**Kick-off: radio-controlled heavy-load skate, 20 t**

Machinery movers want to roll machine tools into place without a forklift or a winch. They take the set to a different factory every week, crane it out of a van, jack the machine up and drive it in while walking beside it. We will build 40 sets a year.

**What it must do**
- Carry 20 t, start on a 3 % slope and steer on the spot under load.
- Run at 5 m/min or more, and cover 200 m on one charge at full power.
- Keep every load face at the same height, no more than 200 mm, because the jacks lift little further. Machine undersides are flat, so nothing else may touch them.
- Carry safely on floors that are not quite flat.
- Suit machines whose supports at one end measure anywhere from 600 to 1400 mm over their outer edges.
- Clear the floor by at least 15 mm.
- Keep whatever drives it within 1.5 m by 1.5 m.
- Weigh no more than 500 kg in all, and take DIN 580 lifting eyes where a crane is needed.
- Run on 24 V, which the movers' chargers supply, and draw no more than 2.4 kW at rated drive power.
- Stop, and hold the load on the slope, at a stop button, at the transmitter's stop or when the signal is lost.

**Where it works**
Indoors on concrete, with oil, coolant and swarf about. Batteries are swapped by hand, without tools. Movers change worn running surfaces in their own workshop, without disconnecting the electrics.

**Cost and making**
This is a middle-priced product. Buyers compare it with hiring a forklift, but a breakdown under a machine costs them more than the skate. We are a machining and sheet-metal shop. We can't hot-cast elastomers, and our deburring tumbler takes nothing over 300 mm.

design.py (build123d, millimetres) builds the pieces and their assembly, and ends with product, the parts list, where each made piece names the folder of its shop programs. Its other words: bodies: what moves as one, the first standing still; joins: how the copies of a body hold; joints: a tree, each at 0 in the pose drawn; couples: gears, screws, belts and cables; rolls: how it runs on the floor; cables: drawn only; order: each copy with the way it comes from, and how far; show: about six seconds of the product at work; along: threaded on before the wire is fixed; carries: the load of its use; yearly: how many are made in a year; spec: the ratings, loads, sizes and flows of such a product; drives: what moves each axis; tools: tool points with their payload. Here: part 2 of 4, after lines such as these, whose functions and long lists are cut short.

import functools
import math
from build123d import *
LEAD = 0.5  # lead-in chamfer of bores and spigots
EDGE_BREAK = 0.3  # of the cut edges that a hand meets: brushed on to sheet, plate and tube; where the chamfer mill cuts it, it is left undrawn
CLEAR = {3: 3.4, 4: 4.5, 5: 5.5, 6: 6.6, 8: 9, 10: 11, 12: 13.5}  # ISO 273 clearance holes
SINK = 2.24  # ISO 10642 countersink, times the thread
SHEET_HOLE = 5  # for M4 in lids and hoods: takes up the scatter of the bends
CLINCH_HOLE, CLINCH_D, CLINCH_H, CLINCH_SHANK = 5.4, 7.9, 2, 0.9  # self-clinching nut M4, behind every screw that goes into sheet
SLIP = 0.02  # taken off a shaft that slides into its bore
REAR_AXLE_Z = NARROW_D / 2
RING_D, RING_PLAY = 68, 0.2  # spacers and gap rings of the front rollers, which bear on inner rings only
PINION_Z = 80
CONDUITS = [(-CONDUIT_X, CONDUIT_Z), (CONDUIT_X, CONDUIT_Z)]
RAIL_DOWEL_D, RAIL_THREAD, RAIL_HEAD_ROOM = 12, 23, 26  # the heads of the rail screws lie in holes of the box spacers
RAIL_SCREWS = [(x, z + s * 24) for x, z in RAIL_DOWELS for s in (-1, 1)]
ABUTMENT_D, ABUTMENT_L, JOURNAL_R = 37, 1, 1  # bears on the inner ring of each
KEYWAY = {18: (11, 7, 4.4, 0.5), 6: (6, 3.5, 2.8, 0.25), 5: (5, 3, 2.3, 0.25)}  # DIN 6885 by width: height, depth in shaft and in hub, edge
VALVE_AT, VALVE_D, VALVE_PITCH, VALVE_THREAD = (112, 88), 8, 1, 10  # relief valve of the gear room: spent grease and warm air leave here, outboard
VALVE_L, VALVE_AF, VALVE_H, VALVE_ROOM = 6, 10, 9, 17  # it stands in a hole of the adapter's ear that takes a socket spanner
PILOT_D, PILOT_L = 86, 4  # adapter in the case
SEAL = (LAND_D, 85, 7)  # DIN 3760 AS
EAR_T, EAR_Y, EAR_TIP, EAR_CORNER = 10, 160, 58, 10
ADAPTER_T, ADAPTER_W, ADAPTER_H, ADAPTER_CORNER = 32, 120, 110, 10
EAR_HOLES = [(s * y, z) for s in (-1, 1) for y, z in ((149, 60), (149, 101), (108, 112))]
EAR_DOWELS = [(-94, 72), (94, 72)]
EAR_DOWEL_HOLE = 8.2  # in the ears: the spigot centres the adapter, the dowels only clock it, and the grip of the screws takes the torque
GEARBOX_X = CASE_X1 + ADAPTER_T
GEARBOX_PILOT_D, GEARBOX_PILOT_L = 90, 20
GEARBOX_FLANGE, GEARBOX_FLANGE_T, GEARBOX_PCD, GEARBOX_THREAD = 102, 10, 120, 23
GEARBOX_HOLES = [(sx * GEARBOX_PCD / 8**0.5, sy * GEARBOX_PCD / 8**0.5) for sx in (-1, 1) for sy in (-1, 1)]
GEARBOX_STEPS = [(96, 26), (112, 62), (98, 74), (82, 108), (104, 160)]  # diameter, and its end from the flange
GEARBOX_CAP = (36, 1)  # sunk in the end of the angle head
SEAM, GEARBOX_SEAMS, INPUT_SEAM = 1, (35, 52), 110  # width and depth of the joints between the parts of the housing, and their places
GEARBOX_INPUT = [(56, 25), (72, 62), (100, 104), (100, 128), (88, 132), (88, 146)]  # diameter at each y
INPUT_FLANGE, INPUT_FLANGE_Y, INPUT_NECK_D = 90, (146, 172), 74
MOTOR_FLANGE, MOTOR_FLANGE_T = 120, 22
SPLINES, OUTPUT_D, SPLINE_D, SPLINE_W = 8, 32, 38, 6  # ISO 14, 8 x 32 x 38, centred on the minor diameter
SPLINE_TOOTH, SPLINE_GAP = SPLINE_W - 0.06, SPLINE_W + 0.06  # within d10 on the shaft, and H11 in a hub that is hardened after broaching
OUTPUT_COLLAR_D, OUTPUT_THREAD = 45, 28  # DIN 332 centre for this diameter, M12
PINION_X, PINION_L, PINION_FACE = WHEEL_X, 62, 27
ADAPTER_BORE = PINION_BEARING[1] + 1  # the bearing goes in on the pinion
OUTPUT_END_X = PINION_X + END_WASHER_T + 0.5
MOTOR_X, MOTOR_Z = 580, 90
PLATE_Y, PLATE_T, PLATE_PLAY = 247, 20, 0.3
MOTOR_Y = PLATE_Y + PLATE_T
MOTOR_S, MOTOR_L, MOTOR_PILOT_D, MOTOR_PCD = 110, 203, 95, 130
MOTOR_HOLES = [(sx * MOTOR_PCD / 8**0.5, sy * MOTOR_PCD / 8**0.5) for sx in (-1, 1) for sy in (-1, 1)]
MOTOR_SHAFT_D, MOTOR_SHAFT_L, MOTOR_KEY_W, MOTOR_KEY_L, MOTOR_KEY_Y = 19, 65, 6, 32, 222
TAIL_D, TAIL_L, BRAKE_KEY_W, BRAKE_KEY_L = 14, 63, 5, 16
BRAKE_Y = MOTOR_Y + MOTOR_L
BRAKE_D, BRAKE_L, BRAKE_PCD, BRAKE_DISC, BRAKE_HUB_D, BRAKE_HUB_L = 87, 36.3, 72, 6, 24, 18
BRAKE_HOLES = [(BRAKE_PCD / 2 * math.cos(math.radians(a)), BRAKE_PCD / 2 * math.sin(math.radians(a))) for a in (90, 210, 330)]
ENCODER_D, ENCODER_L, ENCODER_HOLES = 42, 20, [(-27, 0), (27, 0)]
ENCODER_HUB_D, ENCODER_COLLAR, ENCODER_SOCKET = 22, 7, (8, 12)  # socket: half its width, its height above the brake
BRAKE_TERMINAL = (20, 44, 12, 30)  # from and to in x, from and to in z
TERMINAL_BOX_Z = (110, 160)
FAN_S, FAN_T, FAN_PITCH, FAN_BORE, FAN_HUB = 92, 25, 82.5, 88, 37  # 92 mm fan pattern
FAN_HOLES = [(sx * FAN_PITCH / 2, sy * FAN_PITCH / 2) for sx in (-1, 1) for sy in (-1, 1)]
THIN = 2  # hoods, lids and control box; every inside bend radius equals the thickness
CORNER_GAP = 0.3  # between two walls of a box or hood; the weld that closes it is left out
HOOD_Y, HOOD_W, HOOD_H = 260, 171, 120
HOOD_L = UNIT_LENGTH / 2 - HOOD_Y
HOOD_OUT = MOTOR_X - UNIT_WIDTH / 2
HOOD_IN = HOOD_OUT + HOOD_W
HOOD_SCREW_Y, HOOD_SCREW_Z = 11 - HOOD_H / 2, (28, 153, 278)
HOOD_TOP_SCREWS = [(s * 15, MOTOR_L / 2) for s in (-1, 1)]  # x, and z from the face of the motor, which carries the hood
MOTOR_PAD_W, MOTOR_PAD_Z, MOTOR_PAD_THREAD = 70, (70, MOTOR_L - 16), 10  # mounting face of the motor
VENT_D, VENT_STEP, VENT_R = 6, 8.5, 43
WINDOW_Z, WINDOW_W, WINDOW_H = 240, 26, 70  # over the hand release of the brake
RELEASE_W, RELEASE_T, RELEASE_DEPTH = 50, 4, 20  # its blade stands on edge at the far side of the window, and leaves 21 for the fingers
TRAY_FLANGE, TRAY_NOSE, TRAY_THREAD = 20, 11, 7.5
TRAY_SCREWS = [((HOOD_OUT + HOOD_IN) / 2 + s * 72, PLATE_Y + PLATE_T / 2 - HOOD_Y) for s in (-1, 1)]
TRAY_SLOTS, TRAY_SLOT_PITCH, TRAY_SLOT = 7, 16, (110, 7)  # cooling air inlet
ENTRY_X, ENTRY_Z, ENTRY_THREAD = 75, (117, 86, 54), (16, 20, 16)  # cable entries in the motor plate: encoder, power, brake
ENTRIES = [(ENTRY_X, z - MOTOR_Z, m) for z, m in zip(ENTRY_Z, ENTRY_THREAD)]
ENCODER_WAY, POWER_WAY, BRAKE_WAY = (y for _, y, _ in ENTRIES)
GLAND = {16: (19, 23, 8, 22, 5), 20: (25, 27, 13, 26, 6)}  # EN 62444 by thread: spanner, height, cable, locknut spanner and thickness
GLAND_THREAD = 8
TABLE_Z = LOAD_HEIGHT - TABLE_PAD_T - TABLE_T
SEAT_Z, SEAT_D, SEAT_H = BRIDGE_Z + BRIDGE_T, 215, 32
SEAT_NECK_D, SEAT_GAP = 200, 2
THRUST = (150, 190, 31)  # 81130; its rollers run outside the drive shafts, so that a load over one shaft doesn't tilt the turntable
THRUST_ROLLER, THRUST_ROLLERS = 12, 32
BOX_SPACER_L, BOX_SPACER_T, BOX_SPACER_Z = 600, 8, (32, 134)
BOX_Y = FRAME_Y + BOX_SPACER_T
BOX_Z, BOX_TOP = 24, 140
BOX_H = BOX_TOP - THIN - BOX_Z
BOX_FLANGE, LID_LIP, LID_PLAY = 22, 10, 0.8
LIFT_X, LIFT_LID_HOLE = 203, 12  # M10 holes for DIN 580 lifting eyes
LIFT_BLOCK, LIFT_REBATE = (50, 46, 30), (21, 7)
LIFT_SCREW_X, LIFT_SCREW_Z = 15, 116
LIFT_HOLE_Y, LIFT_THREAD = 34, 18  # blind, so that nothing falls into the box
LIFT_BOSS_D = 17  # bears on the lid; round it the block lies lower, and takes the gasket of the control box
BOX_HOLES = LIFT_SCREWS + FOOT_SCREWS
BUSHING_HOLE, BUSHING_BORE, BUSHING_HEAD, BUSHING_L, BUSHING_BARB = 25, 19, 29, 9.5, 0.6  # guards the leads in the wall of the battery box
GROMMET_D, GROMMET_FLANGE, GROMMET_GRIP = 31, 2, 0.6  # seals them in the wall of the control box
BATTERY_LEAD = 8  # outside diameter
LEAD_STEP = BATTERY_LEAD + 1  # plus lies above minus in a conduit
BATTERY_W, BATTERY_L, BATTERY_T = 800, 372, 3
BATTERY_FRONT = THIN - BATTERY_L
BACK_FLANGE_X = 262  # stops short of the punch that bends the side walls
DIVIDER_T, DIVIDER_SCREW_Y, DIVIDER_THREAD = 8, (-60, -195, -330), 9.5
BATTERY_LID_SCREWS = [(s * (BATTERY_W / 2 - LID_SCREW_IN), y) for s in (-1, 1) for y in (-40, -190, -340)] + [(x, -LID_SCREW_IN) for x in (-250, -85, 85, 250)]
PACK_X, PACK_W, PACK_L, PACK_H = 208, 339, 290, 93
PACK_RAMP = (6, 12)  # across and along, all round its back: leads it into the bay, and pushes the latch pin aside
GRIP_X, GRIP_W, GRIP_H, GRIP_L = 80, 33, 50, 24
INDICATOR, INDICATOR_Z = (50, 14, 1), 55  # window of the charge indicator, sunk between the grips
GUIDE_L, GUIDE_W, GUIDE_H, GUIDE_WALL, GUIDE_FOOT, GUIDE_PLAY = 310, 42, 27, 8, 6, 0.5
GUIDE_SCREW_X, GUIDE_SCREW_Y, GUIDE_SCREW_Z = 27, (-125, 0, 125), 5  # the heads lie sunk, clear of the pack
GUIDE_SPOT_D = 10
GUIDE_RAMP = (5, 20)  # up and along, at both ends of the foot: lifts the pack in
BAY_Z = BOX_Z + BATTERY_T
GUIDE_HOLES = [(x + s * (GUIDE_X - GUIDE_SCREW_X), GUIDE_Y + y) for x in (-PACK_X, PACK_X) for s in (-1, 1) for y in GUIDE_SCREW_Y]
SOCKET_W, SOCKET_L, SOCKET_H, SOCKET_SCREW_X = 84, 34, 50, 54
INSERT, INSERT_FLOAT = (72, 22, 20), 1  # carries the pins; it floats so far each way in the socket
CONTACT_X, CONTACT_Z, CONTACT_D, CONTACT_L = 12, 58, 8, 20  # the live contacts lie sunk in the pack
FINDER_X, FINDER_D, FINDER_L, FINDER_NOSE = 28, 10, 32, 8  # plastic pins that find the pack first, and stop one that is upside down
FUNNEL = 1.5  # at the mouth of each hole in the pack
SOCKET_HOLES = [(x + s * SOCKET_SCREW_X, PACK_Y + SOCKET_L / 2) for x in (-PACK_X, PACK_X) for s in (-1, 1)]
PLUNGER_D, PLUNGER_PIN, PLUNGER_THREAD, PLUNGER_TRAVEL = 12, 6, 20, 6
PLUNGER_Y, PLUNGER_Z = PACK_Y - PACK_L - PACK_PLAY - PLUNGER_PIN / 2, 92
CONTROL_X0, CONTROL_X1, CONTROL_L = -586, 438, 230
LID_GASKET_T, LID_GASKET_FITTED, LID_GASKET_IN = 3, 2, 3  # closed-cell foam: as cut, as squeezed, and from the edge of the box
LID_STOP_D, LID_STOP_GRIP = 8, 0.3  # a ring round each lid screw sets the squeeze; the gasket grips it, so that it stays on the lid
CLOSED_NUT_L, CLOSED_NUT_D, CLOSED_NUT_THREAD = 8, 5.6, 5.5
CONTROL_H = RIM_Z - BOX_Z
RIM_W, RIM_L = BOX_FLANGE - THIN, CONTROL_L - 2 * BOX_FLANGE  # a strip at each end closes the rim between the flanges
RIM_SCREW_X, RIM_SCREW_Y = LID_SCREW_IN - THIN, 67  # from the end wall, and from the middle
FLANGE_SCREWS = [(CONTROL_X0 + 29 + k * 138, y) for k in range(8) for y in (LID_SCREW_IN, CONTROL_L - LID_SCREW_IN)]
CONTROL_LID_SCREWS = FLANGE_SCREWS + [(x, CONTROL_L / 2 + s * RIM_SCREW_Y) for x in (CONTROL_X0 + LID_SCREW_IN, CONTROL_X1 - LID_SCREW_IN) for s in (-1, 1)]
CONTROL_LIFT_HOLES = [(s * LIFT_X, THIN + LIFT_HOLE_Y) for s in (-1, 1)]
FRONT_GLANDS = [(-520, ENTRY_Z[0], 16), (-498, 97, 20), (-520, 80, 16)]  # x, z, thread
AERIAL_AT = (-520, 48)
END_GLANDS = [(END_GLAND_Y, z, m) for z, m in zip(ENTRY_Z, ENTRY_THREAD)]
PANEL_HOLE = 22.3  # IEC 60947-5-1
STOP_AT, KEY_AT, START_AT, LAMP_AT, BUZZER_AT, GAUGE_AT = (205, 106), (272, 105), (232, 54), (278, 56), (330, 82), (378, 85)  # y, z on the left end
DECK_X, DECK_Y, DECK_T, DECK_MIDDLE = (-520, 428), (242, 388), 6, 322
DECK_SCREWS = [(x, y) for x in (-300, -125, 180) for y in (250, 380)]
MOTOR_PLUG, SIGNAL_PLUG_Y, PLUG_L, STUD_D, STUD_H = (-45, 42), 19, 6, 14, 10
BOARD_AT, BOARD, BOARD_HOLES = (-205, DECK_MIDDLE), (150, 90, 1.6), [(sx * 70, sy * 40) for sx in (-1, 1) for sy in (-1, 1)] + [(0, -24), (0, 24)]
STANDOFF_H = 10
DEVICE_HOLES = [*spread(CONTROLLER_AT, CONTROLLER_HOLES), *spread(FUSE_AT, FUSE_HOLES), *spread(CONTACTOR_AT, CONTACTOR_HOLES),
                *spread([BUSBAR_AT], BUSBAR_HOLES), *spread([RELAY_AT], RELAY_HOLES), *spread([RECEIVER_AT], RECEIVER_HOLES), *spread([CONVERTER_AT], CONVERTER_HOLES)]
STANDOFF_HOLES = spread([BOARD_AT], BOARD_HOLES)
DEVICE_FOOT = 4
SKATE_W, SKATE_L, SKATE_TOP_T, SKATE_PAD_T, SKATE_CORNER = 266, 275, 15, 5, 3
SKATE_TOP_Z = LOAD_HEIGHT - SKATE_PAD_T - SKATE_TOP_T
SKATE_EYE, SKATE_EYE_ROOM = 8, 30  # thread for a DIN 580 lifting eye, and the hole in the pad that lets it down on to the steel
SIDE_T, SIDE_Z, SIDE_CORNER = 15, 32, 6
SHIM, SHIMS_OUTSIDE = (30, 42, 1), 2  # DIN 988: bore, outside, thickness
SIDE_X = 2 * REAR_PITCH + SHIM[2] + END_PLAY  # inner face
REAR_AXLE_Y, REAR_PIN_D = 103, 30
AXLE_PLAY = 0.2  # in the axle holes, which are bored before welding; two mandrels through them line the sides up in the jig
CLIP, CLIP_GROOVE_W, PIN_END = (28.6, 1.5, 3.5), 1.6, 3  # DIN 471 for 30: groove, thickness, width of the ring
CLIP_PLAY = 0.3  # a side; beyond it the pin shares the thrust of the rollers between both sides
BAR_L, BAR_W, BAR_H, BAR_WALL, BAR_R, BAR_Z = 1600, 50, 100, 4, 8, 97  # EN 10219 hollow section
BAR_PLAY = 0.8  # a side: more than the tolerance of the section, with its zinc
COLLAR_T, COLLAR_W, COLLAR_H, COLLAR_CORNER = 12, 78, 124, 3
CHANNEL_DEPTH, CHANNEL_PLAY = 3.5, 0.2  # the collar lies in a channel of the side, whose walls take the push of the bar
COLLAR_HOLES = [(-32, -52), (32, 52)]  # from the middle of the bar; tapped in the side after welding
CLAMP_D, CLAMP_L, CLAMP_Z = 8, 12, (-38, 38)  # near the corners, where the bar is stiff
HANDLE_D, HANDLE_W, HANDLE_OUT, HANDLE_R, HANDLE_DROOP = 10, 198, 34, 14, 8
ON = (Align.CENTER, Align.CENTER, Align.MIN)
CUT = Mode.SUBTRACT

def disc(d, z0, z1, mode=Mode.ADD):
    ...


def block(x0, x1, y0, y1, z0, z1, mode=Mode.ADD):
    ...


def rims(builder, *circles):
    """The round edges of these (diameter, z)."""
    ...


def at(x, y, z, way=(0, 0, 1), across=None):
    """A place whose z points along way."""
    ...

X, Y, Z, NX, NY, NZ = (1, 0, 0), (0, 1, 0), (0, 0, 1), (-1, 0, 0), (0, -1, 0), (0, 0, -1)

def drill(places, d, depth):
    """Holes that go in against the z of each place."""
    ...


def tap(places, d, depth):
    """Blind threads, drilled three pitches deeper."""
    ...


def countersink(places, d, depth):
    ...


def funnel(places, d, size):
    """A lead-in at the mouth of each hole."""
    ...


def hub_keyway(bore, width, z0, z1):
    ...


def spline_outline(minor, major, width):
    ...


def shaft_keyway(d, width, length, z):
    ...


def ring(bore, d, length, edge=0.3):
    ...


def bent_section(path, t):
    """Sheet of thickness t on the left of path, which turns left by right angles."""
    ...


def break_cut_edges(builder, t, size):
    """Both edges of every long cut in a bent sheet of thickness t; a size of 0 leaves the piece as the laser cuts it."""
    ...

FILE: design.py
def ear_outline():
    with BuildSketch(mode=Mode.PRIVATE) as outline:
        half = [(ADAPTER_W / 2, -ADAPTER_H / 2), (EAR_Y, -EAR_TIP / 2), (EAR_Y, EAR_TIP / 2), (ADAPTER_W / 2, ADAPTER_H / 2)]
        Polygon(*half, *[(-x, -y) for x, y in half], align=None)
        fillet(outline.vertices(), EAR_CORNER)
    return outline.sketch


def make_adapter_plate():
    """About the pinion's axis; z = 0 lies on the gear case."""
    seat = ADAPTER_T - GEARBOX_PILOT_L - 1
    with BuildPart() as adapter:
        extrude(ear_outline(), EAR_T, dir=Z)
        with BuildSketch():
            RectangleRounded(ADAPTER_W, ADAPTER_H, ADAPTER_CORNER)
        extrude(amount=ADAPTER_T)
        disc(PILOT_D - 2 * SLIP, -PILOT_L, 0)
        disc(ADAPTER_BORE, -PILOT_L, ADAPTER_T, CUT)
        disc(GEARBOX_PILOT_D, seat, ADAPTER_T, CUT)  # H7
        chamfer(rims(adapter, (GEARBOX_PILOT_D, ADAPTER_T), (PILOT_D - 2 * SLIP, -PILOT_L)), LEAD)
        tap([at(x, y, ADAPTER_T) for x, y in GEARBOX_HOLES], 10, GEARBOX_THREAD)
        drill([at(y, z - PINION_Z, EAR_T) for y, z in EAR_HOLES], CLEAR[8], EAR_T)
        drill([at(y, z - PINION_Z, EAR_T) for y, z in EAR_DOWELS], EAR_DOWEL_HOLE, EAR_T)
        drill([at(VALVE_AT[0], VALVE_AT[1] - PINION_Z, EAR_T)], VALVE_ROOM, EAR_T)
    return adapter.part


# ---------------------------------------------------------------- motor mounting and hood
def make_motor_plate():
    low = THIN - HOOD_H / 2
    with BuildPart() as plate:
        block(HOOD_OUT + THIN + PLATE_PLAY, HOOD_IN - THIN - PLATE_PLAY, low, -low - PLATE_PLAY, 0, PLATE_T)
        fillet(plate.edges().filter_by(Axis.Z), 2 * THIN)
        disc(MOTOR_PILOT_D, 0, PLATE_T, CUT)  # H7: centres motor and gearbox
        chamfer(rims(plate, (MOTOR_PILOT_D, 0), (MOTOR_PILOT_D, PLATE_T)), LEAD)
        drill([at(x, y, PLATE_T) for x, y in MOTOR_HOLES], CLEAR[6], PLATE_T)
        for x, y, thread in ENTRIES:
            drill([at(x, y, PLATE_T)], thread, PLATE_T)  # M16 x 1.5 and M20 x 1.5
        tap([at(x, low, PLATE_T / 2, NY) for x, _ in TRAY_SCREWS], 4, TRAY_THREAD)
    return plate.part


HOOD_SCREWS = [at(x, HOOD_SCREW_Y, z, way) for x, way in ((HOOD_OUT, NX), (HOOD_IN, X)) for z in HOOD_SCREW_Z]
TOP_SCREWS = [at(x, HOOD_H / 2, MOTOR_Y + z - HOOD_Y, Y) for x, z in HOOD_TOP_SCREWS]


def make_motor_hood(edge=EDGE_BREAK):
    top, flat = HOOD_H / 2, HOOD_L - 2 * THIN
    with BuildPart() as hood:
        extrude(bent_section([(HOOD_IN, -top), (HOOD_IN, top), (HOOD_OUT, top), (HOOD_OUT, -top)], THIN), flat, dir=Z)
        extrude(Plane.YZ.offset(HOOD_OUT + 2 * THIN) * bent_section([(top, flat - THIN), (top, HOOD_L), (-top, HOOD_L)], THIN), HOOD_W - 4 * THIN, dir=X)
        for x in (HOOD_OUT, HOOD_IN - THIN):  # the walls run on to the corners
            block(x, x + THIN, -top, top - 2 * THIN, flat, HOOD_L)
        block(HOOD_OUT + THIN + CORNER_GAP, HOOD_IN - THIN - CORNER_GAP, -top, top - 2 * THIN, HOOD_L - THIN, HOOD_L)
        grid = [(i * VENT_STEP, j * VENT_STEP) for i in range(-4, 5) for j in range(-4, 5) if (i + j) % 2 == 0]
        vents = [at(x, y, HOOD_L) for x, y in grid if math.hypot(x, y) < VENT_R]
        drill(vents, VENT_D, THIN)
        if edge:
            funnel(vents, VENT_D, edge)
        drill([at(x, y, HOOD_L) for x, y in FAN_HOLES], 6, THIN)
        drill(HOOD_SCREWS, SHEET_HOLE, THIN)
        drill(TOP_SCREWS, CLEAR[6], THIN)
        with BuildSketch(Plane.YZ.offset(HOOD_OUT)):
            with Locations((0, WINDOW_Z)):
                RectangleRounded(WINDOW_H, WINDOW_W, THIN)
        extrude(amount=THIN, mode=CUT)
        break_cut_edges(hood, THIN, edge)
    return hood.part


def make_motor_tray(edge=EDGE_BREAK):
    """The floor of the hood."""
    x0, x1, low = HOOD_OUT + THIN, HOOD_IN - THIN, -HOOD_H / 2
    start, end = MOTOR_Y - HOOD_Y + 1, HOOD_L - THIN - 1
    with BuildPart() as tray:
        extrude(Plane.XY.offset(start) * bent_section([(x0, low + TRAY_FLANGE), (x0, low), (x1, low), (x1, low + TRAY_FLANGE)], THIN), end - start, dir=Z)
        block(x0 + 2 * THIN, x1 - 2 * THIN, low, low + THIN, -TRAY_NOSE, start)
        drill([at(x, low, z, NY) for x, z in TRAY_SCREWS], CLEAR[4], THIN)
        drill([place * Pos(0, 0, -THIN) for place in HOOD_SCREWS], CLINCH_HOLE, THIN)
        with BuildSketch(Plane.XZ.offset(-low)):
            with Locations(*[((x0 + x1) / 2, start + (k + 2) * TRAY_SLOT_PITCH) for k in range(TRAY_SLOTS)]):
                SlotOverall(*TRAY_SLOT)
        extrude(amount=-THIN, mode=CUT)
        break_cut_edges(tray, THIN, edge)
    return tray.part


# ---------------------------------------------------------------- boxes
def make_box_spacer():
    with BuildPart() as spacer:
        block(-BOX_SPACER_L / 2, BOX_SPACER_L / 2, *BOX_SPACER_Z, 0, BOX_SPACER_T)
        fillet(spacer.edges().filter_by(Axis.Z), THIN)
        chamfer(spacer.edges().filter_by(Plane.XY), EDGE_BREAK)
        drill([at(x, z, BOX_SPACER_T) for x, z in BOX_HOLES], CLEAR[8], BOX_SPACER_T)
        drill([at(x, z, BOX_SPACER_T) for x, z in CONDUITS], GROMMET_D + 1, BOX_SPACER_T)
        drill([at(x, z, BOX_SPACER_T) for x, z in RAIL_SCREWS], RAIL_HEAD_ROOM, BOX_SPACER_T)
    return spacer.part


def make_lifting_block():
    """Clamps a box wall to the frame and takes a lifting eye; its back is y = 0, its top z = 0."""
    w, length, h = LIFT_BLOCK
    with BuildPart() as part:
        block(-w / 2, w / 2, 0, length, -h, -LID_GASKET_FITTED)
        with Locations((0, LIFT_HOLE_Y)):
            disc(LIFT_BOSS_D, -LID_GASKET_FITTED, 0)
        block(-w / 2, w / 2, 0, LIFT_REBATE[0], -LIFT_REBATE[1], 0, CUT)  # under the flange of the box
        tap([at(0, LIFT_HOLE_Y, 0)], 10, LIFT_THREAD)
        drill([at(s * LIFT_SCREW_X, length, LIFT_SCREW_Z + THIN - BOX_TOP, Y) for s in (-1, 1)], CLEAR[8], length)
    return part.part


def make_battery_tray(edge=EDGE_BREAK):
    """Open to the front; the origin is the middle of its lower back edge."""
    t, x = BATTERY_T, BATTERY_W / 2
    with BuildPart() as tray:
        extrude(Plane.XZ.offset(2 * t) * bent_section([(BOX_FLANGE - x, BOX_H), (-x, BOX_H), (-x, 0), (x, 0), (x, BOX_H), (x - BOX_FLANGE, BOX_H)], t), -BATTERY_FRONT - 2 * t, dir=NY)
        extrude(Plane.YZ.offset(2 * t - x) * bent_section([(-3 * t, 0), (0, 0), (0, BOX_H - 2 * t)], t), BATTERY_W - 4 * t, dir=X)
        extrude(Plane.YZ.offset(-BACK_FLANGE_X) * bent_section([(0, BOX_H - 3 * t), (0, BOX_H), (-BOX_FLANGE, BOX_H)], t), 2 * BACK_FLANGE_X, dir=X)
        block(t + CORNER_GAP - x, x - t - CORNER_GAP, -t, 0, 2 * t, BOX_H - 2 * t)
        for s in (-1, 1):
            block(s * x, s * (x - t), -2 * t, 0, 2 * t, BOX_H - 2 * t)
            block(s * BACK_FLANGE_X, s * (x - t - CORNER_GAP), -t, 0, 2 * t, BOX_H)
            block(s * BACK_FLANGE_X, s * (BACK_FLANGE_X + t), -t, 0, BOX_H - 3 * t, BOX_H, CUT)  # bend relief
            block(s * x, s * (x - BOX_FLANGE), BATTERY_FRONT, BATTERY_FRONT + t, BOX_H - 2 * t, BOX_H, CUT)  # under the lip of the lid
            drill([at(s * x, PLUNGER_Y + BOX_Y, PLUNGER_Z - BOX_Z, (s, 0, 0))], PLUNGER_D + 0.5, t)
        drill([at(u, 0, z - BOX_Z, Y) for u, z in BOX_HOLES], CLEAR[8], t)
        drill([at(u, 0, z - BOX_Z, Y) for u, z in CONDUITS], BUSHING_HOLE, t)
        drill([at(u, v, BOX_H) for u, v in BATTERY_LID_SCREWS], CLINCH_HOLE, t)
        drill([at(u, v + BOX_Y, t) for u, v in GUIDE_HOLES + SOCKET_HOLES], CLINCH_HOLE, t)
        drill([at(0, v, t) for v in DIVIDER_SCREW_Y], CLEAR[4], t)
        break_cut_edges(tray, t, edge)
    return tray.part


def make_battery_lid(edge=EDGE_BREAK):
    with BuildPart() as lid:
        extrude(Plane.YZ.offset(-BATTERY_W / 2) * bent_section([(0, THIN), (-BATTERY_L, THIN), (-BATTERY_L, THIN - LID_LIP)], THIN), BATTERY_W, dir=X)
        drill([at(x, y, THIN) for x, y in BATTERY_LID_SCREWS + [(0, y) for y in DIVIDER_SCREW_Y]], SHEET_HOLE, THIN)
        drill([at(s * LIFT_X, -BATTERY_T - LIFT_HOLE_Y, THIN) for s in (-1, 1)], LIFT_LID_HOLE, THIN)
        break_cut_edges(lid, THIN, edge)
    return lid.part


def make_bay_divider():
    """Lies flat: x runs along the box, y up from its floor."""
    h, back = BOX_H - BATTERY_T, -BOX_FLANGE - 3
    with BuildPart() as divider:
        block(BATTERY_FRONT, back, 0, h, 0, DIVIDER_T)
        chamfer(divider.edges().filter_by(Axis.Z).group_by(Axis.X)[0].sort_by(Axis.Y)[-1], 2 * THIN)  # under the bend of the lid
        chamfer(divider.edges().filter_by(Plane.XY), EDGE_BREAK)
        tap([at(x, y, DIVIDER_T / 2, way) for x in DIVIDER_SCREW_Y for y, way in ((0, NY), (h, Y))], 4, DIVIDER_THREAD)
    return divider.part


def make_pack_guide():
    with BuildPart() as guide:
        block(0, GUIDE_W, -GUIDE_L / 2, GUIDE_L / 2, 0, GUIDE_FOOT)
        block(0, GUIDE_WALL, -GUIDE_L / 2, GUIDE_L / 2, 0, GUIDE_H)
        chamfer(guide.edges().filter_by(Axis.Z).filter_by_position(Axis.X, GUIDE_WALL - 1, GUIDE_WALL + 1), 2)  # leads the pack in
        with BuildSketch(Plane.YZ.offset(GUIDE_WALL)):
            Polygon((GUIDE_L / 2 - GUIDE_RAMP[1], GUIDE_FOOT), (GUIDE_L / 2, GUIDE_FOOT - GUIDE_RAMP[0]), (GUIDE_L / 2, GUIDE_FOOT), align=None)
            mirror(about=Plane.YZ)
        extrude(amount=GUIDE_W, mode=CUT)
        drill([at(GUIDE_SCREW_X, y, GUIDE_FOOT) for y in GUIDE_SCREW_Y], GUIDE_SPOT_D, GUIDE_FOOT - GUIDE_SCREW_Z)
        countersink([at(GUIDE_SCREW_X, y, GUIDE_SCREW_Z) for y in GUIDE_SCREW_Y], 4, GUIDE_SCREW_Z)
    return guide.part


PANEL_DEVICES = [STOP_AT, KEY_AT, START_AT, LAMP_AT, BUZZER_AT, GAUGE_AT]


def make_control_tray():
    """Floor and long walls; the origin is on its lower front edge."""
    t, y1, h = THIN, CONTROL_L, CONTROL_H
    with BuildPart() as tray:
        extrude(Plane.YZ.offset(CONTROL_X0 + t) * bent_section([(BOX_FLANGE, h), (0, h), (0, 0), (y1, 0), (y1, h), (y1 - BOX_FLANGE, h)], t), CONTROL_X1 - CONTROL_X0 - 2 * t, dir=X)
        drill([at(x, 0, z - BOX_Z, NY) for x, z in BOX_HOLES], CLEAR[8], t)
        drill([at(x, 0, z - BOX_Z, NY) for x, z in CONDUITS], BUSHING_HOLE, t)
        for x, z, thread in [*FRONT_GLANDS, (*AERIAL_AT, 16)]:
            drill([at(x, 0, z - BOX_Z, NY)], thread + 0.2, t)
        drill([at(x, y, h) for x, y in FLANGE_SCREWS], CLINCH_HOLE, t)
        drill([at(x, y - BOX_Y, t) for x, y in DECK_SCREWS], CLINCH_HOLE, t)
    return tray.part


def end_wall(holes):
    """Closes an end of the control tray. It lies flat: x runs to the rear, y up; each hole is a place in the unit and a diameter."""
    with BuildPart() as wall:
        block(0, CONTROL_L, 0, CONTROL_H, 0, THIN)
        fillet(wall.edges().filter_by(Axis.Z), 2 * THIN)
        for y, z, d in holes:
            drill([at(y - BOX_Y, z - BOX_Z, THIN)], d, THIN)
    return wall.part


def make_panel_wall():
    return end_wall([(y, z, PANEL_HOLE) for y, z in PANEL_DEVICES])


def make_gland_wall():
    return end_wall([(y, z, thread + 0.2) for y, z, thread in END_GLANDS])


def make_rim_strip():
    """x = 0 lies against the end wall."""
    with BuildPart() as strip:
        block(0, RIM_W, -RIM_L / 2, RIM_L / 2, 0, THIN)
        drill([at(RIM_SCREW_X, s * RIM_SCREW_Y, THIN) for s in (-1, 1)], CLINCH_HOLE, THIN)
    return strip.part


def make_lid_gasket():
    """One closed frame, stuck to the lid, with a tab that rings the hole of each lifting eye."""
    with BuildPart() as gasket:
        block(CONTROL_X0 + LID_GASKET_IN, CONTROL_X1 - LID_GASKET_IN, LID_GASKET_IN, CONTROL_L - LID_GASKET_IN, 0, LID_GASKET_T)
        block(CONTROL_X0 + BOX_FLANGE, CONTROL_X1 - BOX_FLANGE, BOX_FLANGE, CONTROL_L - BOX_FLANGE, 0, LID_GASKET_T, CUT)
        for x, _ in CONTROL_LIFT_HOLES:
            block(x - LIFT_BLOCK[0] / 2, x + LIFT_BLOCK[0] / 2, BOX_FLANGE, THIN + LIFT_BLOCK[1], 0, LID_GASKET_T)
        fillet(gasket.edges().filter_by(Axis.Z), 2 * THIN)
        drill([at(x, y, LID_GASKET_T) for x, y in CONTROL_LID_SCREWS], LID_STOP_D - LID_STOP_GRIP, LID_GASKET_T)
        drill([at(x, y, LID_GASKET_T) for x, y in CONTROL_LIFT_HOLES], LIFT_BOSS_D + 1, LID_GASKET_T)
    return gasket.part


def make_control_lid(edge=EDGE_BREAK):
    x0, x1 = CONTROL_X0 - THIN - LID_PLAY, CONTROL_X1 + THIN + LID_PLAY
    with BuildPart() as lid:
        extrude(Plane.XZ * bent_section([(x1, THIN - LID_LIP), (x1, THIN), (x0, THIN), (x0, THIN - LID_LIP)], THIN), CONTROL_L, dir=Y)
        drill([at(x, y, THIN) for x, y in CONTROL_LID_SCREWS], SHEET_HOLE, THIN)
        drill([at(x, y, THIN) for x, y in CONTROL_LIFT_HOLES], LIFT_LID_HOLE, THIN)
        break_cut_edges(lid, THIN, edge)
    return lid.part


def make_control_deck():
    """Carries the electrics, and leads their heat into the floor of the box."""
    with BuildPart() as deck:
        block(*DECK_X, DECK_Y[0] - BOX_Y, DECK_Y[1] - BOX_Y, 0, DECK_T)
        fillet(deck.edges().filter_by(Axis.Z), 5)
        drill([at(x, y - BOX_Y, DECK_T) for x, y in DECK_SCREWS], CLEAR[4], DECK_T)
        drill([at(x, y - BOX_Y, DECK_T) for x, y in DEVICE_HOLES], 4, DECK_T)  # M4
        drill([at(x, y - BOX_Y, DECK_T) for x, y in STANDOFF_HOLES], 3, DECK_T)  # M3
    return deck.part


def make_interlock_board():
    """Diodes and fuses of the control supply, the terminals of both stop channels, the terminators of the CAN bus, and the switches for brakes and buzzer."""
    with BuildPart() as board:
        Box(*BOARD, align=ON)
        drill([at(x, y, BOARD[2]) for x, y in BOARD_HOLES], 3.2, BOARD[2])
    return board.part


# ---------------------------------------------------------------- rear axle
def make_skate_top():
    with BuildPart() as top:
        Box(SKATE_W, SKATE_L, SKATE_TOP_T, align=ON)
        fillet(top.edges().filter_by(Axis.Z), SKATE_CORNER)
        chamfer(top.edges().filter_by(Plane.XY), EDGE_BREAK)
        drill([at(0, 0, SKATE_TOP_T)], SKATE_EYE, SKATE_TOP_T)  # M8
    return top.part


def make_skate_pad():
    with BuildPart() as pad:
        Box(SKATE_W, SKATE_L, SKATE_PAD_T, align=ON)
        fillet(pad.edges().filter_by(Axis.Z), SKATE_CORNER)
        drill([at(0, 0, SKATE_PAD_T)], SKATE_EYE_ROOM, SKATE_PAD_T)
    return pad.part


def bar_window(front, rear, play, thickness):
    """About the middle of the bar, with room before it, behind it, and above and below."""
    with BuildPart(mode=Mode.PRIVATE) as window:
        block(-BAR_W / 2 - front, BAR_W / 2 + rear, -BAR_H / 2 - play, BAR_H / 2 + play, 0, thickness)
        fillet(window.edges().filter_by(Axis.Z), BAR_R - THIN)
    return window.part


def make_skate_side():
    """Lies flat; y is the height above the floor."""
    channel, play = COLLAR_W / 2 + CHANNEL_PLAY, 2 * BAR_PLAY
    with BuildPart() as side:
        block(-SKATE_L / 2, SKATE_L / 2, SIDE_Z, SKATE_TOP_Z, 0, SIDE_T)
        fillet(side.edges().filter_by(Axis.Z).group_by(Axis.Y)[0], SIDE_CORNER)
        chamfer(side.edges().filter_by(Plane.XY).filter_by_position(Axis.Y, 0, SKATE_TOP_Z - 1), EDGE_BREAK)  # all but the welded edge
        add(Pos(0, BAR_Z) * bar_window(play, play, play, SIDE_T), mode=CUT)
        block(-channel, channel, SIDE_Z, SKATE_TOP_Z, SIDE_T - CHANNEL_DEPTH, SIDE_T, CUT)
        drill([at(s * REAR_AXLE_Y, REAR_AXLE_Z, SIDE_T) for s in (-1, 1)], REAR_PIN_D + AXLE_PLAY, SIDE_T)
        chamfer(rims(side, (REAR_PIN_D + AXLE_PLAY, SIDE_T)), LEAD)
        drill([at(y, BAR_Z + z, SIDE_T) for y, z in COLLAR_HOLES], 5, SIDE_T)  # M5
    return side.part


def make_bar_collar():
    """Guides the bar, and carries the two screws that clamp it; x runs to the rear from the middle of the bar."""
    with BuildPart() as collar:
        Box(COLLAR_W, COLLAR_H, COLLAR_T, align=ON)
        fillet(collar.edges().filter_by(Axis.Z), COLLAR_CORNER)
        add(bar_window(0, 2 * BAR_PLAY, BAR_PLAY, COLLAR_T), mode=CUT)
        countersink([at(y, z, COLLAR_T) for y, z in COLLAR_HOLES], 5, COLLAR_T)
        drill([at(COLLAR_W / 2, z, COLLAR_T / 2, X) for z in CLAMP_Z], CLAMP_D, COLLAR_W / 2)  # M8
    return collar.part


def make_skate_handle():
    with BuildPart() as handle:
        with BuildLine() as path:
            FilletPolyline((-HANDLE_W / 2, 0), (-HANDLE_W / 2, HANDLE_OUT), (HANDLE_W / 2, HANDLE_OUT), (HANDLE_W / 2, 0), radius=HANDLE_R)
        with BuildSketch(Plane((-HANDLE_W / 2, 0, 0), z_dir=Y)):
            Circle(HANDLE_D / 2)
        sweep(path=path.line)
    return handle.part


CLIP_X = SIDE_X + SIDE_T + SHIMS_OUTSIDE * SHIM[2] + CLIP_PLAY


def make_rear_pin():
    end, d = CLIP_X + CLIP_GROOVE_W + PIN_END, REAR_PIN_D - 2 * SLIP
    with BuildPart() as pin:
        disc(d, -end, end)
        chamfer(pin.edges().filter_by(GeomType.CIRCLE), 1)
        for z in (CLIP_X, -CLIP_X - CLIP_GROOVE_W):
            add(Pos(0, 0, z) * ring(CLIP[0], RING_D, CLIP_GROOVE_W, 0), mode=CUT)
    return pin.part

def make_spacer_bar():
    with BuildPart() as bar:
        with BuildSketch(Plane.YZ):
            RectangleRounded(BAR_W, BAR_H, BAR_R)
            RectangleRounded(BAR_W - 2 * BAR_WALL, BAR_H - 2 * BAR_WALL, BAR_R - BAR_WALL, mode=CUT)
        extrude(amount=BAR_L / 2, both=True)
        chamfer(bar.edges().filter_by(Plane.YZ), EDGE_BREAK)
    return bar.part


# ---------------------------------------------------------------- bought: standard parts
def hexagon(across, z0, z1, mode=Mode.ADD):
    extrude(Plane.XY.offset(z0) * Face(Wire.make_polygon([Vector(across / 3**0.5, 0).rotate(Axis.Z, 60 * k) for k in range(6)])), z1 - z0, dir=Z, mode=mode)


@functools.cache
def cap_screw(d, length):
    """ISO 4762."""
    head, key = {3: (5.5, 2.5), 4: (7, 3), 6: (10, 5), 8: (13, 6), 10: (16, 8), 12: (18, 10)}[d]
    with BuildPart() as screw:
        disc(d, -length, 0)
        disc(head, 0, d)
        chamfer(rims(screw, (head, d), (d, -length)), 0.08 * d)
        hexagon(key, 0.45 * d, d, CUT)
    return screw.part


@functools.cache
def sunk_screw(d, length):
    """ISO 10642."""
    with BuildPart() as screw:
        disc(d, -length, 0)
        Cone(d / 2, SINK * d / 2, (SINK - 1) * d / 2, align=(Align.CENTER, Align.CENTER, Align.MAX))
        hexagon({4: 2.5, 5: 3, 12: 8}[d], -0.44 * d, 0, CUT)
    return screw.part


@functools.cache
def button_screw(d, length):
    """ISO 7380."""
    with BuildPart() as screw:
        disc(1.9 * d, 0, 0.55 * d)
        fillet(rims(screw, (1.9 * d, 0.55 * d)), 0.48 * d)
        disc(d, -length, 0)
        hexagon(0.62 * d, 0.22 * d, d, CUT)
    return screw.part


def hexagon_screw(d, length):
    """ISO 4017."""
    with BuildPart() as screw:
        disc(d, -length, 0)
        chamfer(rims(screw, (d, -length)), d / 20)
        hexagon(1.5 * d, 0, 0.625 * d)
    return screw.part


def set_screw(d, length):
    """ISO 4026."""
    with BuildPart() as screw:
        disc(d, -length, 0)
        chamfer(screw.edges().filter_by(GeomType.CIRCLE), d / 10)
        hexagon(d / 2, -0.6 * d, 0, CUT)
    return screw.part


def make_fan_screw():
    """Pan-head tapping screw 5.5 x 9.5."""
    with BuildPart() as screw:
        add(revolved((0, -9.5), (0.55, -9.5), (2.75, -5.1), (2.75, 0), (5.2, 0), (5.2, 4.56), (0, 4.56)))
        fillet(rims(screw, (10.4, 4.56)), 1.9)
        with Locations((0, 0, 4.56), Location((0, 0, 4.56), (0, 0, 90))):
            Box(5.6, 1.1, 5, mode=CUT)
    return screw.part


GREASE_NIPPLE_D = 6  # thread, major diameter
GREASE_NIPPLE_DEEP = 5.5  # length of the thread
GREASE_NIPPLE_AF = 7  # hexagon, across flats
GREASE_NIPPLE_BODY = 3  # height of the hexagon
GREASE_NIPPLE_ANGLE = 0  # the head's lean from the thread's axis
GREASE_NIPPLE_Z = 3  # height at which the head's axis leaves the thread's
GREASE_NIPPLE_OUT = 0  # along the head's axis to its foot
GREASE_NIPPLE_HEAD = 6.5  # diameter of the head's bead, which the coupler grips


def make_grease_nipple_nipple():
    lean = math.radians(GREASE_NIPPLE_ANGLE)
    along = (math.sin(lean), 0, math.cos(lean))
    with BuildPart() as nipple:
        Cylinder(GREASE_NIPPLE_D / 2, GREASE_NIPPLE_DEEP, align=(Align.CENTER, Align.CENTER, Align.MAX))
        chamfer(nipple.edges().group_by(Axis.Z)[0], 0.6)
        with BuildSketch():
            RegularPolygon(GREASE_NIPPLE_AF / 2, 6, major_radius=False, rotation=30)  # a flat faces +x
        extrude(amount=GREASE_NIPPLE_BODY)
        with BuildSketch(Plane(origin=(0, 0, GREASE_NIPPLE_Z), x_dir=(along[2], 0, -along[0]), z_dir=(0, -1, 0))):  # half the head
            f = GREASE_NIPPLE_OUT
            Polygon((0, 0), (3, 0), (3, f), (2.45, f + 1.4), (2.45, f + 2.8), (GREASE_NIPPLE_HEAD / 2, f + 3.8), (GREASE_NIPPLE_HEAD / 2, f + 4.9), (1.6, f + 7.5), (0, f + 7.5), align=None)
        revolve(axis=Axis((0, 0, GREASE_NIPPLE_Z), along))
        with Locations(Plane(origin=(0, 0, GREASE_NIPPLE_Z), x_dir=(along[2], 0, -along[0]), z_dir=along).offset(GREASE_NIPPLE_OUT + 7.5)):
            Cylinder(1, 1, mode=Mode.SUBTRACT)
            with Locations((0, 0, -0.9)):
                Sphere(0.9)  # the ball that closes it
        with Locations((0, 0, -GREASE_NIPPLE_DEEP)):
            Cylinder(1.25, GREASE_NIPPLE_DEEP + GREASE_NIPPLE_Z, align=(Align.CENTER, Align.CENTER, Align.MIN), mode=Mode.SUBTRACT)
    return nipple.part


def make_relief_valve():
    """A sprung poppet in its head lifts under the pressure in the bore."""
    with BuildPart() as valve:
        disc(VALVE_D, -VALVE_L, VALVE_H - 1)
        chamfer(rims(valve, (VALVE_D, -VALVE_L), (VALVE_D, VALVE_H - 1)), LEAD)
        hexagon(VALVE_AF, 0, VALVE_H / 2)
        disc(VALVE_D - 3, VALVE_H - 1, VALVE_H)  # the poppet is drawn shut, and as one piece with the body
        disc(VALVE_D / 2, -VALVE_L, VALVE_H - 2, CUT)
    return valve.part


def dowel(d, length):
    """m6."""
    with BuildPart() as pin:
        disc(d, 0, length)
        chamfer(pin.edges().filter_by(GeomType.CIRCLE), d / 10)
    return pin.part


@functools.cache
def parallel_key(width, length):
    with BuildPart(mode=Mode.PRIVATE) as key:
        with BuildSketch():
            SlotOverall(length, width)
        extrude(amount=KEYWAY[width][0])
        chamfer(key.edges().filter_by(Plane.XY), KEYWAY[width][3])
    return key.part


def bearing_rings(bore, d, width):
    """Inner ring and outer ring."""
    # The rolling elements are a band on the inner ring, cage and seals a part of the outer ring
    land, band, rim = bore + 0.25 * (d - bore), bore + 0.7 * (d - bore), bore + 0.8 * (d - bore)
    with BuildPart() as inner:
        disc(land, 0, width)
        disc(band, 0.25 * width, 0.75 * width)
        disc(bore, 0, width, CUT)
        chamfer(rims(inner, (bore, 0), (bore, width)), JOURNAL_R)
    with BuildPart() as outer:
        disc(d, 0, width)
        chamfer(outer.edges().filter_by(GeomType.CIRCLE), LEAD)
        disc(rim, 0, 0.6, CUT)
        disc(rim, width - 0.6, width, CUT)
        disc(land + 0.2, 0, width, CUT)
        disc(band + 0.06, 0.25 * width - 0.03, 0.75 * width + 0.03, CUT)
    return inner.part, outer.part


def thrust_washer(bore, d):
    return ring(bore, d, (THRUST[2] - THRUST_ROLLER) / 2, LEAD)


def make_thrust_rollers():
    with BuildPart() as rollers:
        disc(THRUST[1] - 1, -4, 4)  # cage
        disc(THRUST[0] + 0.5, -4, 4, CUT)
        with PolarLocations((THRUST[0] + THRUST[1]) / 4, THRUST_ROLLERS):
            Cylinder(THRUST_ROLLER / 2, THRUST_ROLLER, rotation=(0, 90, 0))
    return rollers.part


def revolved(*points):
    with BuildPart(mode=Mode.PRIVATE) as part:
        with BuildSketch(Plane.XZ):
            Polygon(*points, align=None)
        revolve(axis=Axis.Z)
    return part.part


def make_shaft_seal():
    r, out, w = SEAL[0] / 2, SEAL[1] / 2, SEAL[2]
    return revolved((r + 1.5, 0), (out, 0), (out, w), (out - 2.5, w), (out - 2.5, 2.2), (r + 3, 2.2), (r + 3, w - 0.5), (r + 1.8, w - 0.5), (r, 0.72 * w), (r + 1.5, 2.2))


def make_v_ring():
    """As fitted: stretched over the neck, with its lip bent from 10.5 to 8 high."""
    r, h = SEAT_NECK_D / 2, TABLE_Z - SEAT_Z - SEAT_H
    return revolved((r - 1, 0), (r + 4, 0), (r + 6.5, 4.5), (r + 2.5, 5), (r + 6.5, h - 1), (r + 5.5, h), (r - 1, 5.5))


def circlip(groove, t, width):
    """DIN 471, as it sits in its groove."""
    inner = groove / 2
    with BuildPart() as clip:
        with BuildSketch():
            with Locations((0, 0.2 * width)):
                Circle(inner + 0.8 * width)
            with Locations(*[(s * 1.15 * width, -inner - 0.3 * width) for s in (-1, 1)]):
                Circle(0.9 * width)
                Circle(0.25 * width, mode=CUT)
            Circle(inner, mode=CUT)
            Rectangle(1.2 * width, 2 * inner, align=(Align.CENTER, Align.MAX), mode=CUT)
        extrude(amount=t)
    return clip.part


def nut(d, across, thickness):
    with BuildPart() as part:
        hexagon(across, 0, thickness)
        disc(d, 0, thickness, CUT)
    return part.part


def gland(thread):
    across, height, cable = GLAND[thread][:3]
    with BuildPart() as body:
        disc(across - 1, 0, height)
        fillet(rims(body, (across - 1, height)), 0.18 * across)
        hexagon(across, 0, 5)
        hexagon(across, 7, 0.64 * height)
        disc(thread, -GLAND_THREAD, 0)
        disc(cable + 0.2, -GLAND_THREAD, height, CUT)
    return body.part


def make_snap_bushing():
    """Four fingers spring back from its nose, and catch behind the wall."""
    r, nose, wall = BUSHING_HOLE / 2, 1.5 - BUSHING_L, BATTERY_T
    with BuildPart() as part:
        add(revolved((r - 1.5, nose), (r - 0.5, nose), (r + BUSHING_BARB, -wall), (r + BUSHING_BARB - 1, -wall)))
        with PolarLocations(r, 4, 45):
            Box(r, r + 2, 2 * BUSHING_L, mode=CUT)
        disc(BUSHING_HEAD, 0, 1.5)
        disc(BUSHING_HOLE, -1.5, 0)
        disc(BUSHING_BORE + 2, nose, 0)
        disc(BUSHING_HOLE - 1, -BUSHING_L, nose)
        disc(BUSHING_BORE, -BUSHING_L, 1.5, CUT)
        fillet(rims(part, (BUSHING_BORE, 1.5), (BUSHING_BORE, -BUSHING_L)), 1)
    return part.part


def make_grommet():
    """Grips the wall in its groove, and a lead in each hole."""
    back = -THIN - GROMMET_FLANGE
    with BuildPart() as part:
        disc(GROMMET_D, -GROMMET_GRIP / 2, GROMMET_FLANGE)
        disc(BUSHING_HOLE + 2 * GROMMET_GRIP, -THIN, 0)
        disc(GROMMET_D, back, GROMMET_GRIP / 2 - THIN)
        chamfer(rims(part, (GROMMET_D, GROMMET_FLANGE), (GROMMET_D, back)), 1.5)
        drill([at(0, s * LEAD_STEP / 2, GROMMET_FLANGE) for s in (-1, 1)], BATTERY_LEAD - GROMMET_GRIP, GROMMET_FLANGE - back)
    return part.part


def make_clinch_nut():
    with BuildPart() as part:
        disc(CLINCH_D, 0, CLINCH_H)
        disc(CLINCH_HOLE, -CLINCH_SHANK, 0)
        disc(4, -CLINCH_SHANK, CLINCH_H, CUT)
    return part.part


def make_closed_nut():
    with BuildPart() as part:
        disc(CLINCH_D, 0, CLINCH_H)
        disc(CLINCH_HOLE, -CLINCH_SHANK, 0)
        disc(CLOSED_NUT_D, CLINCH_H, CLOSED_NUT_L)
        disc(4, -CLINCH_SHANK, CLOSED_NUT_THREAD, CUT)
    return part.part


def make_standoff():
    with BuildPart() as part:
        hexagon(5.5, 0, STANDOFF_H)
        disc(3, -5, 0)
        disc(3, STANDOFF_H - 6, STANDOFF_H, CUT)
    return part.part


# ---------------------------------------------------------------- bought: gearbox, motor, brake, encoder, fan
INPUT_AXIS = at(0, MOTOR_Z - PINION_Z, MOTOR_X - GEARBOX_X, X, NZ)  # in the gearbox's frame: the angle stage is a hypoid
COUPLING_D, COUPLING_Y, INPUT_SHAFT_D = 40, 190, 20
INPUT_END = OUTPUT_COLLAR_D / 2 + 1
OUTPUT_SHAFT_END = GEARBOX_STEPS[-1][1] - 20
OUTPUT_CARRIER = (70, 16, 60)


def seam(d, z):
    return revolved((d / 2 - SEAM, z), (d / 2 + SEAM, z - SEAM), (d / 2 + SEAM, z + SEAM))


def make_gearbox_housing():
    """z runs outward along the output shaft from the flange, x toward the motor."""
    with BuildPart() as inlet:
        add(revolved((0, GEARBOX_INPUT[0][1]), *[(d / 2, y) for d, y in GEARBOX_INPUT], (0, GEARBOX_INPUT[-1][1])))
        disc(INPUT_NECK_D, INPUT_FLANGE_Y[0], PLATE_Y)
        for side, corner, (y0, y1) in ((INPUT_FLANGE, 16, INPUT_FLANGE_Y), (MOTOR_FLANGE, 10, (PLATE_Y - MOTOR_FLANGE_T, PLATE_Y))):
            with BuildSketch(Plane.XY.offset(y0)):
                RectangleRounded(side, side, corner)
            extrude(amount=y1 - y0)
        disc(MOTOR_PILOT_D - SLIP, PLATE_Y, PLATE_Y + 5)
        add(seam(GEARBOX_INPUT[2][0], INPUT_SEAM), mode=CUT)
        with Locations(at(0, INPUT_FLANGE / 2, sum(INPUT_FLANGE_Y) / 2, Y)):  # plug on top of the input flange
            disc(14, 0, 1.5)
            hexagon(6, -2, 1.5, CUT)
        with Locations(at(0, 40, 116, Y)):  # oil plug
            disc(30, 0, 13)
            hexagon(10, 9, 13, CUT)
        drill([at(x, y, PLATE_Y) for x, y in MOTOR_HOLES], CLEAR[6], MOTOR_FLANGE_T)
    with BuildPart() as housing:
        start = 0
        for d, end in GEARBOX_STEPS:
            disc(d, start, end)
            start = end
        (ring_d, ring_end), (head_d, head_end) = GEARBOX_STEPS[1], GEARBOX_STEPS[-1]
        chamfer(rims(housing, (ring_d, GEARBOX_STEPS[0][1]), (ring_d, ring_end), (head_d, GEARBOX_STEPS[-2][1]), (head_d, head_end)), 2)
        chamfer(rims(housing, GEARBOX_STEPS[2]), 6)
        add([seam(ring_d, z) for z in GEARBOX_SEAMS], mode=CUT)
        drill([at(x, y, ring_end) for x, y in GEARBOX_HOLES], 20, ring_end)  # scallops for the flange screws
        drill([at(0, 0, head_end)], *GEARBOX_CAP)
        with BuildSketch():
            RectangleRounded(GEARBOX_FLANGE, GEARBOX_FLANGE, 7)
        extrude(amount=GEARBOX_FLANGE_T)
        drill([at(x, y, GEARBOX_FLANGE_T) for x, y in GEARBOX_HOLES], CLEAR[10], GEARBOX_FLANGE_T)
        disc(GEARBOX_PILOT_D - SLIP, -GEARBOX_PILOT_L, 0)
        add(INPUT_AXIS * inlet.part)
        disc(OUTPUT_COLLAR_D + 0.1, -GEARBOX_PILOT_L, OUTPUT_SHAFT_END + 0.1, CUT)
        disc(OUTPUT_CARRIER[0] + 1, OUTPUT_CARRIER[1] - 0.1, OUTPUT_CARRIER[2] + 0.1, CUT)
        with Locations(INPUT_AXIS):
            disc(INPUT_SHAFT_D + 0.1, 0, COUPLING_Y, CUT)
            disc(COUPLING_D + 1, INPUT_FLANGE_Y[0] - 20.1, INPUT_FLANGE_Y[0] + 0.1, CUT)
            disc(COUPLING_D + 4, COUPLING_Y - 1, PLATE_Y + 5, CUT)
    return housing.part


def make_gearbox_output():
    end, collar = OUTPUT_END_X - GEARBOX_X, PINION_X + PINION_L - GEARBOX_X
    with BuildPart() as shaft:
        extrude(Plane.XY.offset(end) * spline_outline(OUTPUT_D - SLIP, SPLINE_D - 0.4, SPLINE_TOOTH), collar - end, dir=Z)
        disc(OUTPUT_COLLAR_D, collar, OUTPUT_SHAFT_END)
        disc(*OUTPUT_CARRIER)
        disc(12, end, end + OUTPUT_THREAD, CUT)
    return shaft.part


def make_gearbox_input():
    with BuildPart() as shaft:
        disc(INPUT_SHAFT_D, INPUT_END, COUPLING_Y)
        disc(COUPLING_D, INPUT_FLANGE_Y[0] - 20, INPUT_FLANGE_Y[0])
        disc(COUPLING_D, COUPLING_Y, PLATE_Y)
        disc(MOTOR_SHAFT_D, MOTOR_Y - MOTOR_SHAFT_L - 2, PLATE_Y, CUT)
        hub_keyway(MOTOR_SHAFT_D, MOTOR_KEY_W, MOTOR_Y - MOTOR_SHAFT_L - 2, PLATE_Y)
    return shaft.part


ROTOR = (60, 35, 165)  # diameter, from, to


def make_motor_case():
    with BuildPart() as case:
        with BuildSketch():
            RectangleRounded(MOTOR_S, MOTOR_S, 5)
        extrude(amount=16)
        with BuildSketch(Plane.XY.offset(16)) as ribbed:
            Rectangle(MOTOR_S, MOTOR_S)
            chamfer(ribbed.vertices(), 20)
            with PolarLocations(MOTOR_S / 2, 4):
                with GridLocations(0, 12, 1, 5):
                    Rectangle(10, 5, mode=CUT)  # cooling ribs
        extrude(amount=MOTOR_L - 32)
        disc(MOTOR_S - 6, MOTOR_L - 16, MOTOR_L)  # steel end shield, on which the brake runs
        disc(MOTOR_PILOT_D - SLIP, -3, 0)
        block(MOTOR_S / 2 - 6, ENTRY_X + 12, -18, 18, *TERMINAL_BOX_Z)
        block(-MOTOR_PAD_W / 2, MOTOR_PAD_W / 2, 0, HOOD_H / 2 - THIN, *MOTOR_PAD_Z)
        drill([at(x, HOOD_H / 2 - THIN, z, Y) for x, z in HOOD_TOP_SCREWS], 5, MOTOR_PAD_THREAD)
        disc(25.1, -3, MOTOR_L, CUT)
        disc(ROTOR[0] + 1, ROTOR[1] - 0.1, ROTOR[2] + 0.1, CUT)
        drill([at(x, y, 0, NZ) for x, y in MOTOR_HOLES], 6, 16)
        drill([at(x, y, MOTOR_L) for x, y in BRAKE_HOLES], 4, 12)
    return case.part


def make_motor_rotor():
    with BuildPart() as rotor:
        disc(MOTOR_SHAFT_D - SLIP, -MOTOR_SHAFT_L, 0)
        disc(25, -3, MOTOR_L - 1)
        disc(*ROTOR)
        disc(TAIL_D - SLIP, 0, MOTOR_L + TAIL_L)
        shaft_keyway(MOTOR_SHAFT_D, MOTOR_KEY_W, MOTOR_KEY_L, MOTOR_KEY_Y - MOTOR_Y)
        shaft_keyway(TAIL_D, BRAKE_KEY_W, BRAKE_KEY_L, MOTOR_L + BRAKE_HUB_L / 2)
    return rotor.part


def make_brake_body():
    """Coil body and armature on three sleeves, with the hand release."""
    blade, tip = HOOD_Y + WINDOW_Z + WINDOW_W / 2 - 1 - RELEASE_T - BRAKE_Y, HOOD_OUT + THIN + 1
    with BuildPart() as body:
        disc(BRAKE_D + 4, 0, BRAKE_DISC + 4)  # the cover ring keeps oil and swarf off the linings; it is drawn as one piece with the body
        disc(BRAKE_D, 0, BRAKE_DISC, CUT)
        disc(BRAKE_D, BRAKE_DISC, BRAKE_L)
        with Locations(*BRAKE_HOLES):
            disc(8, 0, BRAKE_DISC)
        block(1 - BRAKE_D / 2, 8 - BRAKE_D / 2, -6, 6, BRAKE_L, blade)
        block(tip, 8 - BRAKE_D / 2, -6, 6, blade, blade + RELEASE_T)
        block(tip, tip + RELEASE_DEPTH, -RELEASE_W / 2, RELEASE_W / 2, blade, blade + RELEASE_T)
        block(*BRAKE_TERMINAL[:2], BRAKE_WAY - 6, BRAKE_WAY + 6, *BRAKE_TERMINAL[2:])  # terminals of brake and fan
        disc(BRAKE_HUB_D + 1, 0, BRAKE_L, CUT)
        drill([at(x, y, BRAKE_L) for x, y in BRAKE_HOLES], 4.3, BRAKE_L)
        drill([at(x, y, BRAKE_L) for x, y in ENCODER_HOLES], 3, 7)
    return body.part


def make_brake_disc():
    with BuildPart() as rotor:
        disc(BRAKE_PCD - 10, 0, BRAKE_DISC)
        disc(BRAKE_HUB_D, 0, BRAKE_HUB_L)
        disc(TAIL_D, 0, BRAKE_HUB_L, CUT)
        hub_keyway(TAIL_D, BRAKE_KEY_W, 0, BRAKE_HUB_L)
    return rotor.part


def make_encoder_body():
    with BuildPart() as body:
        disc(ENCODER_D, 0, ENCODER_L)
        block(-31, 31, -6, 6, 0, 2)
        block(-ENCODER_SOCKET[0], ENCODER_SOCKET[0], ENCODER_D / 2 - 3, ENCODER_WAY + 5, ENCODER_SOCKET[1] - 6, ENCODER_SOCKET[1] + 6)
        disc(ENCODER_HUB_D + 0.2, 0, ENCODER_L, CUT)
        disc(30.4, 7.8, 10.2, CUT)
        drill([at(x, y, 2) for x, y in ENCODER_HOLES], CLEAR[3], 2)
    return body.part


ENCODER_SCREW = at(0, ENCODER_HUB_D / 2, ENCODER_L + ENCODER_COLLAR / 2, Y)


def make_encoder_hub():
    with BuildPart() as hub:
        disc(ENCODER_HUB_D, 1, ENCODER_L + ENCODER_COLLAR)
        disc(30, 8, 10)  # code disc
        disc(TAIL_D, 0, ENCODER_L + ENCODER_COLLAR, CUT)
        drill([ENCODER_SCREW], 3, ENCODER_HUB_D / 2)  # M3
    return hub.part


def make_fan_frame():
    with BuildPart() as frame:
        with BuildSketch(Plane.XY, Plane.XY.offset(FAN_T - 4)):
            RectangleRounded(FAN_S, FAN_S, 4)
        extrude(amount=4)
        disc(FAN_S - 0.4, 0, FAN_T)
        disc(FAN_BORE, 0, FAN_T, CUT)
        disc(FAN_HUB, 0, 3)
        with PolarLocations((FAN_BORE + FAN_HUB) / 4, 4):
            Box((FAN_BORE - FAN_HUB) / 2 + 2, 4, 3, align=ON)
        drill([at(x, y, FAN_T) for x, y in FAN_HOLES], 4.3, FAN_T)
    return frame.part


def make_fan_rotor():
    with BuildPart() as rotor:
        disc(FAN_HUB, 3, FAN_T - 0.5)
        with PolarLocations(FAN_BORE / 3 - 1.5, 7):
            with Locations((0, 0, FAN_T / 2 + 1.5)):
                Box(FAN_BORE / 3 - 2, 20, 1.2, rotation=(50, 0, 0))
    return rotor.part


# ---------------------------------------------------------------- bought: packs and electrics
def make_battery_pack():
    """Cells, management board and fuse in a case; the origin is the middle of its lower back edge."""
    with BuildPart() as pack:
        block(-PACK_W / 2, PACK_W / 2, -PACK_L, 0, 0, PACK_H)
        fillet(pack.edges().filter_by(Axis.Y), 2)
        with BuildSketch():
            with BuildLine():
                Polyline((PACK_W / 2 - PACK_RAMP[0], 0), (PACK_W / 2, -PACK_RAMP[1]), (PACK_W / 2, 0), close=True)
            make_face()
            mirror(about=Plane.YZ)
        extrude(amount=PACK_H, both=True, mode=CUT)
        with BuildSketch(Plane.YZ.shift_origin((0, 0, PACK_H / 2))):
            Polygon((0, PACK_H / 2 - PACK_RAMP[0]), (0, PACK_H / 2), (-PACK_RAMP[1], PACK_H / 2), align=None)
            mirror(about=Plane.XZ)
        extrude(amount=PACK_W, both=True, mode=CUT)
        with BuildSketch(Plane.YZ.offset(-GRIP_X - GRIP_W / 2), Plane.YZ.offset(GRIP_X - GRIP_W / 2)):
            with Locations((-PACK_L, PACK_H / 2)):
                RectangleRounded(2 * GRIP_L, GRIP_H, 6)
                with Locations((-8, 0)):
                    RectangleRounded(16, GRIP_H - 14, 4, mode=CUT)
        extrude(amount=GRIP_W)
        with BuildSketch(Plane.XZ.offset(PACK_L)):
            with Locations((0, INDICATOR_Z)):
                RectangleRounded(*INDICATOR[:2], 2)
        extrude(amount=-INDICATOR[2], mode=CUT)
        for x, d, length in ((CONTACT_X, CONTACT_D + 0.1, CONTACT_L), (FINDER_X, FINDER_D + 0.2, FINDER_L)):
            holes = [at(s * x, 0, CONTACT_Z - BAY_Z - GUIDE_FOOT, Y) for s in (-1, 1)]
            drill(holes, d, length + 2)
            funnel(holes, d, FUNNEL)
    return pack.part


def device(size, holes):
    """A case with feet, standing on z = 0."""
    with BuildPart(mode=Mode.PRIVATE) as part:
        Box(*size, align=ON)
        fillet(part.edges().filter_by(Axis.Z), 3)
        with BuildSketch():
            RectangleRounded(2 * max(x for x, _ in holes) + 14, 2 * max(y for _, y in holes) + 14, 3)
        extrude(amount=DEVICE_FOOT)
        drill([at(x, y, DEVICE_FOOT) for x, y in holes], CLEAR[4], DEVICE_FOOT)
    return part.part


def studs(points, z):
    with Locations(*points):
        disc(STUD_D, z, z + STUD_H)


def make_pack_socket():
    with BuildPart() as socket:
        add(device((SOCKET_W, SOCKET_L, SOCKET_H), [(-SOCKET_SCREW_X, 0), (SOCKET_SCREW_X, 0)]))
        with Locations(at(0, -SOCKET_L / 2, CONTACT_Z - BAY_Z, Y)):
            Box(INSERT[0] + 2 * INSERT_FLOAT, INSERT[1] + 2 * INSERT_FLOAT, INSERT[2], align=ON, mode=CUT)
    return socket.part
